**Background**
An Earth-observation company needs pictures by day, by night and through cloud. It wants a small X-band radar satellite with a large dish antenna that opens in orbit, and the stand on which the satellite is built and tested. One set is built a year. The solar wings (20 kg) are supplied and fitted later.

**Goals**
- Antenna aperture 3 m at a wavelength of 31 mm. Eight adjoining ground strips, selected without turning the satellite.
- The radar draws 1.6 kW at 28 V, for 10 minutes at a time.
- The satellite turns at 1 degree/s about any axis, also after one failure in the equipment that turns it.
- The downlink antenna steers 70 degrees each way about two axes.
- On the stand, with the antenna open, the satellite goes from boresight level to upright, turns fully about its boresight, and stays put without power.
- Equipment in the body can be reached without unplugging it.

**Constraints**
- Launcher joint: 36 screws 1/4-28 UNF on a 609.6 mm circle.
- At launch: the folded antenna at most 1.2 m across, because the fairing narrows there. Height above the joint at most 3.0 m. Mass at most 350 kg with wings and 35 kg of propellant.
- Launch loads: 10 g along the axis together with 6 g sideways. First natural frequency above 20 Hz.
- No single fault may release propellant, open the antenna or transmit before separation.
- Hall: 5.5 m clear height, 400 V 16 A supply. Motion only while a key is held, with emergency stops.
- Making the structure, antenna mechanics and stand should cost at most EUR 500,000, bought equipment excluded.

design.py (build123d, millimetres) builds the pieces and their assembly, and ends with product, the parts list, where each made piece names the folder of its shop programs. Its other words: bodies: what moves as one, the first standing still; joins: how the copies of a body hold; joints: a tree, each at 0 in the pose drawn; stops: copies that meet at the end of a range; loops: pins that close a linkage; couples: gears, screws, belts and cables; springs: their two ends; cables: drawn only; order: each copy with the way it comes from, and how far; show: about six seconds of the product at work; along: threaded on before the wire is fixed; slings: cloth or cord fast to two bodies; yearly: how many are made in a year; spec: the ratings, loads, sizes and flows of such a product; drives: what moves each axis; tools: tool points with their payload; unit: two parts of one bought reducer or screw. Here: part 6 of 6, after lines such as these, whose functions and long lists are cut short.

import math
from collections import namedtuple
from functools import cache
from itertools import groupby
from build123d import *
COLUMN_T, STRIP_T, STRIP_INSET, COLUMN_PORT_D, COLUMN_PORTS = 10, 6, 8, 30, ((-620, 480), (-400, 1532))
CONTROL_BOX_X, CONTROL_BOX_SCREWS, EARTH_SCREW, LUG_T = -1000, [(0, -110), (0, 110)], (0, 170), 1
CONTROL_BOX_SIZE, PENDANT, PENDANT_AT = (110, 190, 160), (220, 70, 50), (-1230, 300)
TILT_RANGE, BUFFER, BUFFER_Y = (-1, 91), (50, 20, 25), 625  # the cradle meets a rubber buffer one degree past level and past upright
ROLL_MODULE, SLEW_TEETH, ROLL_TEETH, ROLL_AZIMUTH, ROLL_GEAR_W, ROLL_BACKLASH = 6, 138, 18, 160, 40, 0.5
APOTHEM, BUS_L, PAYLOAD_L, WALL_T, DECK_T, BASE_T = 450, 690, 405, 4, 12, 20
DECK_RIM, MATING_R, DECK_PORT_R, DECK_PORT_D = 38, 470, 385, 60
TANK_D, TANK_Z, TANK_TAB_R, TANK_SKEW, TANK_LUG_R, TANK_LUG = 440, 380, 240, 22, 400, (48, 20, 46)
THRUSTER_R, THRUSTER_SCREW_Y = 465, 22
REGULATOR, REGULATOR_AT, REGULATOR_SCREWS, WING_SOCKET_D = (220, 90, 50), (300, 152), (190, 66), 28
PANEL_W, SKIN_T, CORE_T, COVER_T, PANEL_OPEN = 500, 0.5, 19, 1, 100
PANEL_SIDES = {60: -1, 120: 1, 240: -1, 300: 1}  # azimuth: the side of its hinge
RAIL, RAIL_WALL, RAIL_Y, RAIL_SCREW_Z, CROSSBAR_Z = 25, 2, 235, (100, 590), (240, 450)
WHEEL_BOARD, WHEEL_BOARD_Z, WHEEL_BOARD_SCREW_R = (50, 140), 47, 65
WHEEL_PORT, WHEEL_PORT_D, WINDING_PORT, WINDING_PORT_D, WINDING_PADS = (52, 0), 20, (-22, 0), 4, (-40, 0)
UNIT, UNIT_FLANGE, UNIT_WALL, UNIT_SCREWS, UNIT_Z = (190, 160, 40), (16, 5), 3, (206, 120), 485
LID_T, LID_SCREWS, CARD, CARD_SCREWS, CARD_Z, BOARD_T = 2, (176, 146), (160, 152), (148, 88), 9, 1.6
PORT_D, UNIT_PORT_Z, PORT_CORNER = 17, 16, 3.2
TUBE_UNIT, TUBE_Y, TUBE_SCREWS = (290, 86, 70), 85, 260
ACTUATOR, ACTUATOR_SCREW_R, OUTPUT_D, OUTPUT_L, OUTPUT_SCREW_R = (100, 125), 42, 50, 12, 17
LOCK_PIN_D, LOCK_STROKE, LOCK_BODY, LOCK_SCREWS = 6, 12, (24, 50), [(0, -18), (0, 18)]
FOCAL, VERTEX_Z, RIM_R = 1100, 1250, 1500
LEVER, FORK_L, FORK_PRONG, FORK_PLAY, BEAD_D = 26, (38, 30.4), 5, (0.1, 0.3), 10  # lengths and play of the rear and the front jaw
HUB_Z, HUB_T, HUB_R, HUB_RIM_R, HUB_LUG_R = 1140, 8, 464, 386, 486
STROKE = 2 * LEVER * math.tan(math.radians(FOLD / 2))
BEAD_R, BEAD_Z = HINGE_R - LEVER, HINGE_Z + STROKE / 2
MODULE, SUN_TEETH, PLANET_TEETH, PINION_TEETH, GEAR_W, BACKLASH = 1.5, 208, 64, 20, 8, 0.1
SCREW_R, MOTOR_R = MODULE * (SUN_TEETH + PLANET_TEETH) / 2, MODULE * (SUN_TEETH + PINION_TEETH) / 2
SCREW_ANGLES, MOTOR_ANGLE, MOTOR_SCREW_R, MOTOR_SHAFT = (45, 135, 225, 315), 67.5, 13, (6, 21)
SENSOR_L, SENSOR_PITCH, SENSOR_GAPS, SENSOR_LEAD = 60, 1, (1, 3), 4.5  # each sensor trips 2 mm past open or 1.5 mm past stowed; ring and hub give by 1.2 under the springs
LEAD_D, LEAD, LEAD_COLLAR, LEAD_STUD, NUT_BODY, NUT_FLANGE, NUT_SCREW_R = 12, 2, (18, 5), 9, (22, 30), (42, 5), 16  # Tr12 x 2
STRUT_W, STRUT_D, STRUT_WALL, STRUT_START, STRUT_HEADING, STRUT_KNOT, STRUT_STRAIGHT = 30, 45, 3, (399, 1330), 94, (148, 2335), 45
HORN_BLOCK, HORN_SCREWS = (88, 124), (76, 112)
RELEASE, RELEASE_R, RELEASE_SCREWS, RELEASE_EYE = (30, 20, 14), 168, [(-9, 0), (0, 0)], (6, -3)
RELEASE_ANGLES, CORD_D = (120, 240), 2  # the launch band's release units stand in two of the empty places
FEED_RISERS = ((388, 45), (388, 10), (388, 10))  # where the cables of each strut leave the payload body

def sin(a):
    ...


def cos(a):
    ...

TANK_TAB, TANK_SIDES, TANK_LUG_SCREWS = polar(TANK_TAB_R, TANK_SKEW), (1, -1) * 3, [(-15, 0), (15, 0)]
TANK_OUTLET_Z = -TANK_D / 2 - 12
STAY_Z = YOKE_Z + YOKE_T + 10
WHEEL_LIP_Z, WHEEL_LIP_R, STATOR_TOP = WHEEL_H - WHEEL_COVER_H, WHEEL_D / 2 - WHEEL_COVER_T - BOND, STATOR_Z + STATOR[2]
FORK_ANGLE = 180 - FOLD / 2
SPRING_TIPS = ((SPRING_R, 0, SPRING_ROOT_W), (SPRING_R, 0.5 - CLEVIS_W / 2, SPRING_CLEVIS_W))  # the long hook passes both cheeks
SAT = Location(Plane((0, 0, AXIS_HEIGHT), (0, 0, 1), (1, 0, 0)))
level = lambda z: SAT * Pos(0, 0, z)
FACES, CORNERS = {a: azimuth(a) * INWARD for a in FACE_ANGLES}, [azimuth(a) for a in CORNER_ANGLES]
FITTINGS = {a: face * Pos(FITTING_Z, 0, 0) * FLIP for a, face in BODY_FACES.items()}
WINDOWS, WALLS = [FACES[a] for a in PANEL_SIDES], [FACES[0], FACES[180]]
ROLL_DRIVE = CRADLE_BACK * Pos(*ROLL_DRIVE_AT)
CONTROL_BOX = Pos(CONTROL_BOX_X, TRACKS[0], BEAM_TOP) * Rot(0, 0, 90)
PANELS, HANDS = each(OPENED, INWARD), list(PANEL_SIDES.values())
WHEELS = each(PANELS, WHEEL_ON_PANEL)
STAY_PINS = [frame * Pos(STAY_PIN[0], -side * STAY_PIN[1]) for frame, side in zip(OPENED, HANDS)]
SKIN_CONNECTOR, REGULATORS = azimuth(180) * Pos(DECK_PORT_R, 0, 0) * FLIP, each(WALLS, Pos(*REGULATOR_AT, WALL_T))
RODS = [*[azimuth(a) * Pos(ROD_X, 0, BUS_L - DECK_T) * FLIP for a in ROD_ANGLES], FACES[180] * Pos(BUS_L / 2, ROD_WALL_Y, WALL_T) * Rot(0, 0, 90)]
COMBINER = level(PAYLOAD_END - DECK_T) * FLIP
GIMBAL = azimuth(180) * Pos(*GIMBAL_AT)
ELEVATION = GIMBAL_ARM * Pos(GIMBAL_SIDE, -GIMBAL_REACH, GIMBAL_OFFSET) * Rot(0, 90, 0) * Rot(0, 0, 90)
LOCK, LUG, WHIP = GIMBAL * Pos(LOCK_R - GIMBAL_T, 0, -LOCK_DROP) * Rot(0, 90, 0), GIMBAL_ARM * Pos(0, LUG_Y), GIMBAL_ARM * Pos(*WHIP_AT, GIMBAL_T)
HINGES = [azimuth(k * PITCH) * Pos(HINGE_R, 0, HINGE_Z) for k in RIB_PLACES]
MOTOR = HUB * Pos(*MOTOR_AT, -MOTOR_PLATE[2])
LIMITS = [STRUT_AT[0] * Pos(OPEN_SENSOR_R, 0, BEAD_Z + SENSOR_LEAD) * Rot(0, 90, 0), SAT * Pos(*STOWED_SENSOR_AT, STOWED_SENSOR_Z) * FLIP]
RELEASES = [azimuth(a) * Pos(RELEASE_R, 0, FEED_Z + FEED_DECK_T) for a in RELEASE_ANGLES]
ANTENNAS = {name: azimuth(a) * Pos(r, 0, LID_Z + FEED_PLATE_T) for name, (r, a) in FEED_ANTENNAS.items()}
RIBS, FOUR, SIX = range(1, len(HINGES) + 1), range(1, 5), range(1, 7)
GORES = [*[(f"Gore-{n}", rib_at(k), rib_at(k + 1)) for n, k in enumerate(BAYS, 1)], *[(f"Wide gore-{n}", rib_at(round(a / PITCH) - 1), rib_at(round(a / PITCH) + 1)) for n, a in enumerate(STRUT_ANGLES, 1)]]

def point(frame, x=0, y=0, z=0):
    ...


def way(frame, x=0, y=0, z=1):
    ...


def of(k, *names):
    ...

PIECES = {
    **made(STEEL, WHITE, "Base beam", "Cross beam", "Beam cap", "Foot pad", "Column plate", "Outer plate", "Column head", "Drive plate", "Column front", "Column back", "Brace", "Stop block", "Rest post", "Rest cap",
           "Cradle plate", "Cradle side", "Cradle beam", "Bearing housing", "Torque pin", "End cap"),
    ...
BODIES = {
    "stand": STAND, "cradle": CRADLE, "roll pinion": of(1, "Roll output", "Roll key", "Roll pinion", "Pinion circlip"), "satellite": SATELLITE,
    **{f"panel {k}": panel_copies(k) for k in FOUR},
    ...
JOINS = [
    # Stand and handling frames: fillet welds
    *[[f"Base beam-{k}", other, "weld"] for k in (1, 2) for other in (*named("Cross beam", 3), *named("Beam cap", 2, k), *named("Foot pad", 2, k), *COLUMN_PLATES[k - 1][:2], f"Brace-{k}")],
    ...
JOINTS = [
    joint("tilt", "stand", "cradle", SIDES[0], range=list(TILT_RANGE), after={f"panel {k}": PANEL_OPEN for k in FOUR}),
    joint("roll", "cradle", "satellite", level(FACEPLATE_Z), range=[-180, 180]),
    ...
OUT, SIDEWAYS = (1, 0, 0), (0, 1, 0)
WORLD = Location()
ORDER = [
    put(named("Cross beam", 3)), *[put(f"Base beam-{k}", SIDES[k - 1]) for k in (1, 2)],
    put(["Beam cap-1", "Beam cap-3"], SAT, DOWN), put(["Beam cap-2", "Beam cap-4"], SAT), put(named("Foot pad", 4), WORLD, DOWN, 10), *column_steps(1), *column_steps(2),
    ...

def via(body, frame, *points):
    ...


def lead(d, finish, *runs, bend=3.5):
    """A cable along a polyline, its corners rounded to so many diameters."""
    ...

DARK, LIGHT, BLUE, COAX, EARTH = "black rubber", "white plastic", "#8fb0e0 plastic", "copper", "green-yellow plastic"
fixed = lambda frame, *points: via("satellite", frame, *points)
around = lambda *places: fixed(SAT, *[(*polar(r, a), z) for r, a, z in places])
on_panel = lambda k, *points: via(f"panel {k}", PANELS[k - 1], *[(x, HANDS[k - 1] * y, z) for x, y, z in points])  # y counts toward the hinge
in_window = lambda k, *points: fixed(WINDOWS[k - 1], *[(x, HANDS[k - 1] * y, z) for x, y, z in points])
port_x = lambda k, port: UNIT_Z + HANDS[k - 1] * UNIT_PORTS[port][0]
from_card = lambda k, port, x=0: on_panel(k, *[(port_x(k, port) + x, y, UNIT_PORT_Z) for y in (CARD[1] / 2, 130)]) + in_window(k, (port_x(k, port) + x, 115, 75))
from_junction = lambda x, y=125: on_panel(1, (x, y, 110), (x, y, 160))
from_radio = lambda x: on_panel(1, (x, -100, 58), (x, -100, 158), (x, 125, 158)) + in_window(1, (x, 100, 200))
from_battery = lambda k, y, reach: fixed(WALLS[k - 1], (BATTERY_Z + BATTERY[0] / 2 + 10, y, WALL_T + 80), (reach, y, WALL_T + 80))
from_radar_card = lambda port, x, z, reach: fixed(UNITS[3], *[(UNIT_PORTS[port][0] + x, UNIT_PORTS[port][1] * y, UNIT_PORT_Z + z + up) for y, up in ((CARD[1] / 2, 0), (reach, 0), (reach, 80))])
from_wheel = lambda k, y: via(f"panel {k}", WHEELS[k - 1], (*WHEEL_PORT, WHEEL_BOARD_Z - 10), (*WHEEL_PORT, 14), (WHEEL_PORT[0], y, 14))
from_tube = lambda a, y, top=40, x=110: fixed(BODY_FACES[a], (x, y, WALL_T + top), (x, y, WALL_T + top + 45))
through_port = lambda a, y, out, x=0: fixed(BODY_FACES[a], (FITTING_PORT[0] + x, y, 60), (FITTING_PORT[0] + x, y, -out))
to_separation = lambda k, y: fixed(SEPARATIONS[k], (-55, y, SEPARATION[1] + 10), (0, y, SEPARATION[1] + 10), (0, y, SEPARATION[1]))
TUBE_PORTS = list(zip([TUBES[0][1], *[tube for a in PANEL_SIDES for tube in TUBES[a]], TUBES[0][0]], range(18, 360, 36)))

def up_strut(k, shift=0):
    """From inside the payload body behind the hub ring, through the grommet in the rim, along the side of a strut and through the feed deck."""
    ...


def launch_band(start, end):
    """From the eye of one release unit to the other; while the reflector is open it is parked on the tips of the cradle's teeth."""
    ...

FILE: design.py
# Rails
#   400 V 16 A, from the hall: inlet of the control box > stop buttons (box and pendant), breakers and inverters > tilt motor (1.6 A) and roll motor (0.7 A), each with its earth,
#     brake, encoder and cam limit switches in the same cable. The controller holds the tilt between 0 and 90 degrees and the torque under its peak, and the limit switches
#     cut the motor half a degree further on, before the buffers. A stop button or a key let go cuts the motors, and the brakes close. The stand is earthed at a screw of its own.
#   28 V supply: each solar wing > its array regulator (14 A) > its battery; on the ground, the umbilical socket of the skin connector > junction box > bus.
#   28 V radar, 36 A from each battery behind its fuse and contactor: five tube amplifiers on each, looped from tube to tube in 2 x 6 mm2. Eight run at a time, and two are spares.
#     The contactors' coils hang on the flight rail of the power card.
#   Main switch: both batteries > power card (24 A of fuse for each) > three transistors, held on by the battery plug of the skin connector. With that plug out the satellite is off,
#     its heaters too, and each battery gives 0.25 mA.
#   28 V bus, 20 A at most on three pairs of pins (27 A): power card (fused 24 A) > processor card, and from there (15 A) > junction box > drive card, and (10 A) > radar card;
#     CAN and the arming and flight lines run in the same cable. Every thinner lead has a fuse of its own, or hangs on a bridge or converter that limits its current.
#   28 V armed, 10 A on the drive card and 5 A at each wheel's outlet: a high-side switch on each card, held by the arming plug of the skin connector, outside the bus.
#     Pulling that plug is the stop: it cuts wheels, motors, torque rods, and all that hangs on the flight rail.
#   28 V flight: a second switch behind the first, held by the flight line: power card (0.5 A) > flight plug, which goes in at the launch site > both separation switches in series.
#     So it is dead on the pad and in the ascent. Thruster valves (3 A), the opening coil of the latch valve (2 A), launch locks (2 A), deployment motor, the tubes' contactors (1 A),
#     exciter (3 A), feed switches (1 A), X-band transmitter (4 A) and the radio's transmitter (1 A) hang on it, and no single fault frees propellant or ribs, or sends. For trials on the stand, whose adapter holds
#     the plungers in, a test plug in place of the flight plug bridges the separation switches.
#   28 V heaters, 39 W: on the bus, each group behind a fuse, and each heater behind its own thermostat and cut-out.
#   3.3 V, 1 A: a converter on each board.
# Drivers and inputs
#   Wheels: three bridges (3.6 A) on each wheel board, which reads the Hall sensors; it is fed from the card or the junction box on its panel.
#   Drive card: deployment motor (bridge, 3.6 A) and its encoder, two limit sensors (0.5 A), two gimbal steppers (four bridges) and their position sensors, three torque rods (bridges),
#     six thruster valves, two band releases and the pin puller (low-side switches), and the thrusters' heaters.
#   Power card: the batteries' contactors and thermistors; the tank's latch valve (a low-side switch for each coil), pressure sensor, and the heaters of tank and lines.
#   Processor card: the flight line, which tells it of the separation.
#   Junction box, a fuse for each: radio (its receiver from the bus and its transmitter from the flight outlet, in one cable), gyro, magnetometer, skin connector. The radio has a coaxial line to each of its two antennas.
#   Radar card: command and status of each chain of tubes, looped on in their supply cable. One timer gives both pulse gates, the exciter's trigger and the feed switches' strobe,
#     each on a wire of its own. It also feeds star trackers and sensor pod (1 A each), recorder (3 A) and transmitter.
# Plugs, cable ties and the clamps that hold each run to the structure are not drawn
CABLES = [
    lead(16, DARK, via("stand", WORLD, (CONTROL_BOX_X + 60, -685, 480), (CONTROL_BOX_X + 60, -590, 480), (COLUMN_PORTS[0][0], -590, COLUMN_PORTS[0][1]), (COLUMN_PORTS[0][0], -745, COLUMN_PORTS[0][1]),
                       (-400, -745, 1300), (COLUMN_PORTS[1][0], -745, COLUMN_PORTS[1][1]), (COLUMN_PORTS[1][0], -880, COLUMN_PORTS[1][1]), (-560, -845, 1300), (-480, -820, 1190), (-370, -820, 1200),
                       (-215, -820, 1330), (-237, -820, 1070)), via("cradle", WORLD, (-275, -815, 610), (-400, -600, 620)), via("cradle", ROLL_DRIVE, (-420, 260, -185), (-420, 135, -185)), bend=4.5),
    lead(14, DARK, via("stand", WORLD, (CONTROL_BOX_X - 40, -685, 480), (CONTROL_BOX_X - 40, -540, 480), (-820, -400, 409), (-820, 540, 409), (-820, 660, 450), (-820, 820, 450), (-640, 820, 1180),
                       (-810, 916, 1500), (-810, 916, 1750), (-715, 916, 1750))),
    lead(9, DARK, via("stand", WORLD, (CONTROL_BOX_X, -795, 480), (CONTROL_BOX_X, -865, 480), (CONTROL_BOX_X, -825, PENDANT_AT[1]), (PENDANT_AT[0] + PENDANT[0] / 2, -825, PENDANT_AT[1]))),
    lead(4, EARTH, via("stand", CONTROL_BOX, (0, 95, 25), (0, 130, 25), (0, 136, 3), (0, EARTH_SCREW[1] - 20, 3))),
    *[lead(6, DARK, fixed(regulator, (90, 0, REGULATOR[2]), (90, 0, 80), (166, 0, 80), (166, 35 - REGULATOR_AT[1], 80))) for regulator in REGULATORS],
    lead(9, DARK, from_battery(2, 18, 545), from_card(3, 0)[::-1]),
    lead(9, DARK, from_battery(1, -18, 560), around((310, -55, 560), (290, -115, 540)), from_card(3, 1)[::-1]),
    lead(9, DARK, from_card(3, 3), around((290, 245, 430), (300, 285, 430)), from_card(4, 0)[::-1]),
    lead(9, LIGHT, from_card(4, 1), around((290, 350, 505), (290, 45, 470)), in_window(1, (270, 110, 205), (250, 10, 190), (190, -45, 165), (125, 30, 150), (230, 90, 225), (370, 135, 205)), from_junction(380)[::-1], bend=5),
    lead(8, LIGHT, from_junction(420), in_window(1, (500, 125, 195), (592, 150, 170), (592, 150, 12), (592, -140, 12), (592, -190, 50)), in_window(2, (592, -190, 50), (592, -140, 12), (592, 130, 12)),
         on_panel(2, (595, 130, 70), (595, -105, 58), (378, -105, 58), (378, 160, 50), (port_x(2, 0), 160, UNIT_PORT_Z), (port_x(2, 0), CARD[1] / 2, UNIT_PORT_Z))),
    lead(9, LIGHT, from_junction(400, 105), in_window(1, (400, 90, 170), (120, 90, 110), (60, 0, 150)), around((300, 120, 60), (DECK_PORT_R, 180, 70), (DECK_PORT_R, 180, 0))),
    lead(8, LIGHT, from_card(4, 3), around((300, 300, 630), (260, 300, 745)), from_radar_card(0, 0, 0, 150)[1::-1]),
    *[lead(5, LIGHT, from_wheel(k, -80 * HANDS[k - 1]), on_panel(k, (330, -130, UNIT_PORT_Z), (UNIT_Z, -130, UNIT_PORT_Z), (UNIT_Z, -CARD[1] / 2, UNIT_PORT_Z))) for k in (2, 3, 4)],
    *[lead(2.5, LIGHT, via(f"panel {k}", wheel, (*WINDING_PORT, STATOR_TOP), (*WINDING_PORT, 61), (WINDING_PADS[0], 0, 61), (*WINDING_PADS, WHEEL_BOARD_Z + BOARD_T)), bend=3) for k, wheel in zip(FOUR, WHEELS)],
    lead(5, LIGHT, from_wheel(1, -80), on_panel(1, (310, 115, 40), (365, 115, 40))),
    lead(5, LIGHT, on_panel(1, (410, 95, 55), (410, 25, 55), (449, 25, 55))),
    lead(5, BLUE, on_panel(1, (380, 95, 35), (368, -75, 35), (399, -75, 35))),
    lead(4, LIGHT, on_panel(1, (435, 132, 50), (536, 132, 50))),
    # Ground leads: one bonds the first panel to its handling frame, and one runs from the radio to the battery's thermistor. They come off before the panel is shut, but stay drawn
    lead(5, LIGHT, on_panel(1, (215, -RAIL_Y - RAIL / 2, -35), (210, -338, -45), (250, -275, 14), (262, -200, 14), (215, -180, 14), (122, -185, 14), (40, -175, 14), (22, -175, 0)), bend=5),
    lead(4, BLUE, on_panel(1, (399, -130, 45), (355, -130, 45), (345, 30, 25), (240, 110, 18), (76, 225, 30)),
         fixed(WINDOWS[0], (3, -170, -25), (5, -64, -12), (94, 156, -12), (189, 300, -12), (290, 335, -12), (383, 291, -12), (512, 187, -12), (585, 70, -12), (560, -60, 60)), from_battery(1, 30, 520)[::-1], bend=25),
    lead(6, DARK, from_card(3, 2, 6), in_window(3, (385, 15, 195), (245, 15, 180), (90, 0, 290)), fixed(SAT, (0, 0, 90), (0, 0, TANK_Z - TANK_D / 2 - 25))),
    lead(6, DARK, from_card(2, 1, -3.3), in_window(2, (385, -15, 195), (245, -25, 180), (55, 0, 105), (40, 0, APOTHEM - DECK_PORT_R), (-30, 0, APOTHEM - DECK_PORT_R)), fixed(CORNERS[2], (420, 0, -30), (THRUSTER_R - 17, 0, -30))),
    *[lead(4, DARK, fixed(CORNERS[k], (THRUSTER_R - 12, 12, -40), (THRUSTER_R - 45, 45, -40)), fixed(CORNERS[k + 1], (THRUSTER_R - 45, -45, -40), (THRUSTER_R - 12, -12, -40))) for k in range(-3, 2)],
    *[lead(6.35, "steel", fixed(corner, (16, 0, TANK_Z + TANK_OUTLET_Z), (70, 0, TANK_Z + TANK_OUTLET_Z - 4), (330, -35 * side, 90), (THRUSTER_R, 0, 60), (THRUSTER_R, 0, 0))) for corner, side in zip(CORNERS, TANK_SIDES)],
    # The battery plug and the flight plug of the skin connector; and the two separation switches, in series
    lead(4, LIGHT, from_card(3, 2, -6), in_window(3, (385, 28, 195), (245, 30, 170), (60, 20, 120)), around((330, 205, 50), (DECK_PORT_R, 182.5, 60), (DECK_PORT_R, 182.5, 0))),
    lead(3, LIGHT, from_card(3, 2, -12), in_window(3, (385, 36, 195), (245, 38, 180), (60, 10, 200)), around((245, 225, -26), (245, 195, -26), (245, 170, -26)), to_separation(0, 2)),
    lead(3, LIGHT, to_separation(0, -2)[::-1], around(*[(255, a, -26) for a in (120, 90, 60, 30, 0)]), to_separation(1, 0)),
    # Torque rods
    lead(6, DARK, from_card(2, 1, 3.3), in_window(2, (385, -35, 195), (215, -50, 170), (105, 45, 125), (110, 140, 125)), fixed(RODS[2], (0, 160, 80), (0, 160, 27))),
    lead(4, DARK, fixed(RODS[2], (0, -160, 27), (0, -160, 90)), around((320, 200, 600)), fixed(RODS[1], (0, 120, 70), (0, 120, 27))),
    lead(4, DARK, fixed(RODS[1], (0, -120, 27), (0, -120, 70)), around((340, 300, 600)), fixed(RODS[0], (0, 120, 70), (0, 120, 27))),
    # Deployment motor and limit sensors
    lead(6, DARK, from_card(2, 2, -3.3), around((300, 120, 640), (260, 110, 800), (MOTOR_R, MOTOR_ANGLE, 950)), fixed(MOTOR, (0, 0, -125))),
    lead(3, DARK, fixed(MOTOR, (0, 15, -80), (0, 26, -70), (0, 26, -26)), around((MOTOR_R, 180 - MOTOR_ANGLE, HUB_Z - 30)), fixed(LIMITS[1], (0, 0, SENSOR_L + 4))),
    lead(3, DARK, fixed(MOTOR, (15, 0, -90), (60, 0, -90)), fixed(SAT, (FEED_RISERS[0][0], FEED_RISERS[0][1] - 9, 1030), (FEED_RISERS[0][0], FEED_RISERS[0][1] - 9, 1122), (450, 0, 1122), (515, 0, 1122), (515, 0, BEAD_Z + SENSOR_LEAD)),
         fixed(LIMITS[0], (0, 0, SENSOR_L + 4))),
    # Gimbal
    lead(6, DARK, from_card(2, 2, 3.3), around((340, 170, 620), (340, 180, 760)), through_port(180, -3, 70), fixed(GIMBAL, (-20, 60, -ACTUATOR[1] - 55), (0, 0, -ACTUATOR[1] - 45), (0, 0, -ACTUATOR[1]))),
    lead(6, DARK, fixed(GIMBAL, (0, -42, -112), (0, -150, -112)), via("gimbal arm", ELEVATION, (60, 0, -ACTUATOR[1] - 90), (0, 0, -ACTUATOR[1] - 50), (0, 0, -ACTUATOR[1])), bend=10),
    lead(3, DARK, from_tube(180, 60, TUBE_UNIT[2]), through_port(180, 3, 50), fixed(GIMBAL, (90, 230, -60), (240, 260, 80)), via("horn", ELEVATION, (30, 0, 110), (10, 0, 50), (-36, 0, 50)), bend=15),
    # The radio's two antennas: the whip on the gimbal, and the dome on the feed
    lead(3, DARK, from_radio(550), in_window(1, (580, -30, 200)), around((340, 95, 635), (335, 160, 650), (345, 183, 760)), through_port(180, 3, 80, -3.5), fixed(GIMBAL, (110, 70, -170), (150, -130, -90)),
         via("gimbal arm", WHIP, (-110, 0, 10), (-6.5, 0, 10)), bend=12),
    lead(3, DARK, from_radio(530), in_window(1, (570, -20, 190)), around((350, 90, 620), (385, 120, 660)), up_strut(1), via("satellite", ANTENNAS["Dome antenna"], (0, 0, -40), (0, 0, 0))),
    # Launch locks
    lead(3, DARK, from_card(2, 3, -4), around((335, 168, 635), (330, 177, 760)), through_port(180, 3, 60, 3.5), fixed(LOCK, (120, 90, -110), (70, 0, -78), (0, 0, -78), (0, 0, -LOCK_BODY[1]))),
    *[lead(3, DARK, from_card(2, 3, x), around(*way_up), up_strut(k, 6)[:-3], fixed(RELEASES[k - 1], (16, STRUT_W / 2 + 5, -85), (10, 0, -40), (10, 0, -RELEASE[2])))
      for k, x, way_up in ((1, 0, [(370, 123, 640), (370, 123, 760)]), (2, 4, [(300, 160, 645), (320, 232, 645), (330, 240, 800)]))],
    *[launch_band(start, end) for start, end in (RELEASE_ANGLES, (RELEASE_ANGLES[1], RELEASE_ANGLES[0] + 360))],
    # Radar
    lead(10, DARK, from_battery(1, 8, 620), fixed(WALLS[0], (730, 20, 130)), from_tube(0, 52)[::-1]),
    lead(10, DARK, from_battery(2, -8, 620), around((300, 190, 760)), from_tube(240, -118)[::-1]),
    *[lead(4, LIGHT, from_radar_card(2, x, 0, reach), around(*way_round), from_tube(a, y, x=150)[::-1]) for a, y, x, reach, way_round in ((0, 52, 3, 165, [(250, 330, 850)]), (240, -118, -3, 110, [(250, 235, 850)]))],
    *[lead(8, DARK, from_tube(a, 118), from_tube((a + 60) % 360, -118)[::-1]) for a in (0, 60, 240, 300)],
    *[lead(8, DARK, from_tube(a, -52), from_tube(a, 52)[::-1]) for a in PANEL_SIDES],
    *[lead(3, COAX, fixed(COMBINER * Rot(0, 0, -port), (110, 0, 60), (110, 0, 100)), fixed(tube, (50, 0, 120), (50, 0, TUBE_UNIT[2] - 8))) for tube, port in TUBE_PORTS],
    *[lead(5, COAX, fixed(tube, (120, 0, TUBE_UNIT[2] - 22), (155, 0, TUBE_UNIT[2] - 22)), fixed(COMBINER * Rot(0, 0, -port), (215, 0, 35), (138, 0, 35))) for tube, port in TUBE_PORTS],
    lead(5, LIGHT, fixed(COMBINER, (-70, 0, 60), (-70, 0, 160)), from_tube(180, -112, TUBE_UNIT[2])[::-1]),
    *[lead(5, LIGHT, from_radar_card(1, x, 0, reach), from_tube(180, y, TUBE_UNIT[2], along)[::-1]) for x, reach, y, along in ((-3, 130, -85, 110), (3, 115, 85, 150))],
    lead(4, LIGHT, from_tube(180, -55, TUBE_UNIT[2]), from_tube(180, 110, TUBE_UNIT[2])[::-1]),
    # Each of these two holds its unit's supply, CAN, and a coaxial core: the exciter's trigger and the switches' strobe
    lead(5, LIGHT, from_radar_card(4, -3.3, 0, 120), fixed(COMBINER, (0, -80, 110), (0, -80, 60))),
    lead(5, DARK, from_radar_card(4, 3.3, 0, 140), up_strut(0, -5), fixed(SAT, (HORN_BLOCK[0] / 2 - 13, 37, 2455))),
    lead(9, DARK, fixed(COMBINER, (0, 0, 60), (0, 0, 115)), up_strut(0, 3), fixed(SAT, (HORN_BLOCK[0] / 2 - 13, 37, 2471))),
    *[lead(4, LIGHT, from_radar_card(3, x, z, reach), through_port(a, -3, out), fixed(FITTINGS[a], *end))
      for a, x, z, reach, out, end in ((60, 3, -2, 130, 25, [(-28, 0, 25)]), (300, -3, -2, 150, 25, [(-28, 0, 25)]), (0, 0, 3, 110, 14, []))],
    lead(3, DARK, through_port(0, 3, 14)[::-1], up_strut(2), via("satellite", ANTENNAS["Navigation antenna"], (0, 0, -40), (0, 0, 0))),
]


def pose(seconds, tilt=0, roll=0, deploy=0, gimbal=0, panels=0, wheels=0):
    return {"move": {"tilt": tilt, "roll": roll, "deploy": deploy, "gimbal azimuth": gimbal, "gimbal elevation": -gimbal,
                     **{f"{name} {k}": value for name, value in (("panel", panels), ("wheel", wheels)) for k in FOUR}}, "seconds": seconds}


product = {
    "name": "X-band radar satellite with umbrella reflector, on its rollover stand",
    "yearly": 1,
    "pieces": PIECES, "bodies": BODIES, "joins": JOINS, "joints": JOINTS, "order": ORDER, "cables": CABLES,
    "stops": [{"joint": "tilt", "at": TILT_RANGE[0], "between": of(1, "Cradle plate", "Tilt buffer")}, {"joint": "tilt", "at": TILT_RANGE[1], "between": of(2, "Cradle side", "Tilt buffer")},
              *[stop for k in FOUR for stop in ({"joint": f"panel {k}", "at": PANEL_OPEN, "between": of(k, "Inner skin", "Side frame")}, {"joint": f"panel {k}", "at": 0, "between": [f"Frame arm-{2 * k}", f"Yoke stop screw-{(2, 5, 6, 1)[k - 1]}"]})],
              {"joint": "deploy", "at": 0, "between": of(1, "Rib root", "Stop screw")}, {"joint": "deploy", "at": -STROKE, "between": of(1, "Rib tip", "Tip cradle")}],
    "loops": [*[{"between": [f"rib {k}", "drive ring"], "type": "slot", "at": point(hinge, -LEVER, 0, STROKE / 2), "axis": way(hinge, *SIDEWAYS), "along": way(hinge, cos(FORK_ANGLE), 0, sin(FORK_ANGLE))}
                for k, hinge in zip(RIBS, HINGES)],
              *[{"between": [f"stay rod {k}", f"panel {k}"], "at": point(pin, 0, 0, STAY_Z), "axis": way(SAT)} for k, pin in zip(FOUR, STAY_PINS)]],
    "couples": [{"follows": "roll pinion", "drive": "roll", "ratio": -SLEW_TEETH / ROLL_TEETH, "between": ["Roll pinion-1", "Slewing gear-1"]},
                *[{"follows": f"lead screw {k}", "drive": "deploy", "ratio": -360 / LEAD, "between": of(k, "Lead screw", "Lead nut"), "unit": True} for k in FOUR],
                # The motor turns the sun gear, and that turns all four screw gears; the train is listed backward from the ring, through the first of them
                {"follows": "sun gear", "drive": "lead screw 1", "ratio": -PLANET_TEETH / SUN_TEETH, "between": ["Sun gear-1", "Screw gear-1"]},
                {"follows": "motor pinion", "drive": "sun gear", "ratio": -SUN_TEETH / PINION_TEETH, "between": ["Motor pinion-1", "Sun gear-1"]}],
    "springs": [{"copy": f"Rib spring-{k}", "from": [f"rib {k}", point(hinge, *SPRING_TIPS[0])], "to": ["satellite", point(hinge, *SPRING_TIPS[1])]} for k, hinge in zip(RIBS, HINGES)],
    "slings": [[gore, f"rib {a}", f"rib {b}"] for gore, a, b in GORES],
    "drives": [{"joint": "tilt", "by": ["Tilt gearmotor-1", "Tilt output-1"], "rated": 5500, "peak": 8000, "speed": 0.4, "brake": True},
               {"joint": "roll", "by": ["Roll gearmotor-1", "Roll output-1"], "rated": 1000, "peak": 1800, "speed": 3, "brake": True},
               *[{"joint": f"wheel {k}", "by": of(k, "Wheel stator", "Wheel rotor"), "rated": 0.1, "peak": 0.15, "speed": 36000} for k in FOUR],
               *[{"joint": name, "by": of(k, "Actuator case", "Actuator output"), "rated": 10, "peak": 16, "speed": 2} for k, name in ((1, "gimbal azimuth"), (2, "gimbal elevation"))],
               {"joint": "deploy", "by": ["Deployment motor-1", "Deployment shaft-1"], "rated": 5000, "peak": 8000, "speed": 1}],
    "tools": [{"on": "Tank-1", "at": point(level(TANK_Z)), "payload_kg": 35}],  # the propellant
    "show": [pose(1.5, deploy=-STROKE, panels=PANEL_OPEN), pose(1.5, 90, 90, deploy=-STROKE, panels=PANEL_OPEN), pose(1.5, 90, 90, gimbal=60, panels=PANEL_OPEN),
             pose(1.5, panels=PANEL_OPEN), pose(1, wheels=720)],
    # Mass: 260 kg dry, less about 20 kg of wings; the stand with its adapter is an estimate.
    "spec": {"grams": 240000 + 1350000, "size": [None, 2 * RIM_R + 50, None], "volts": 28, "watts": 1600},
}
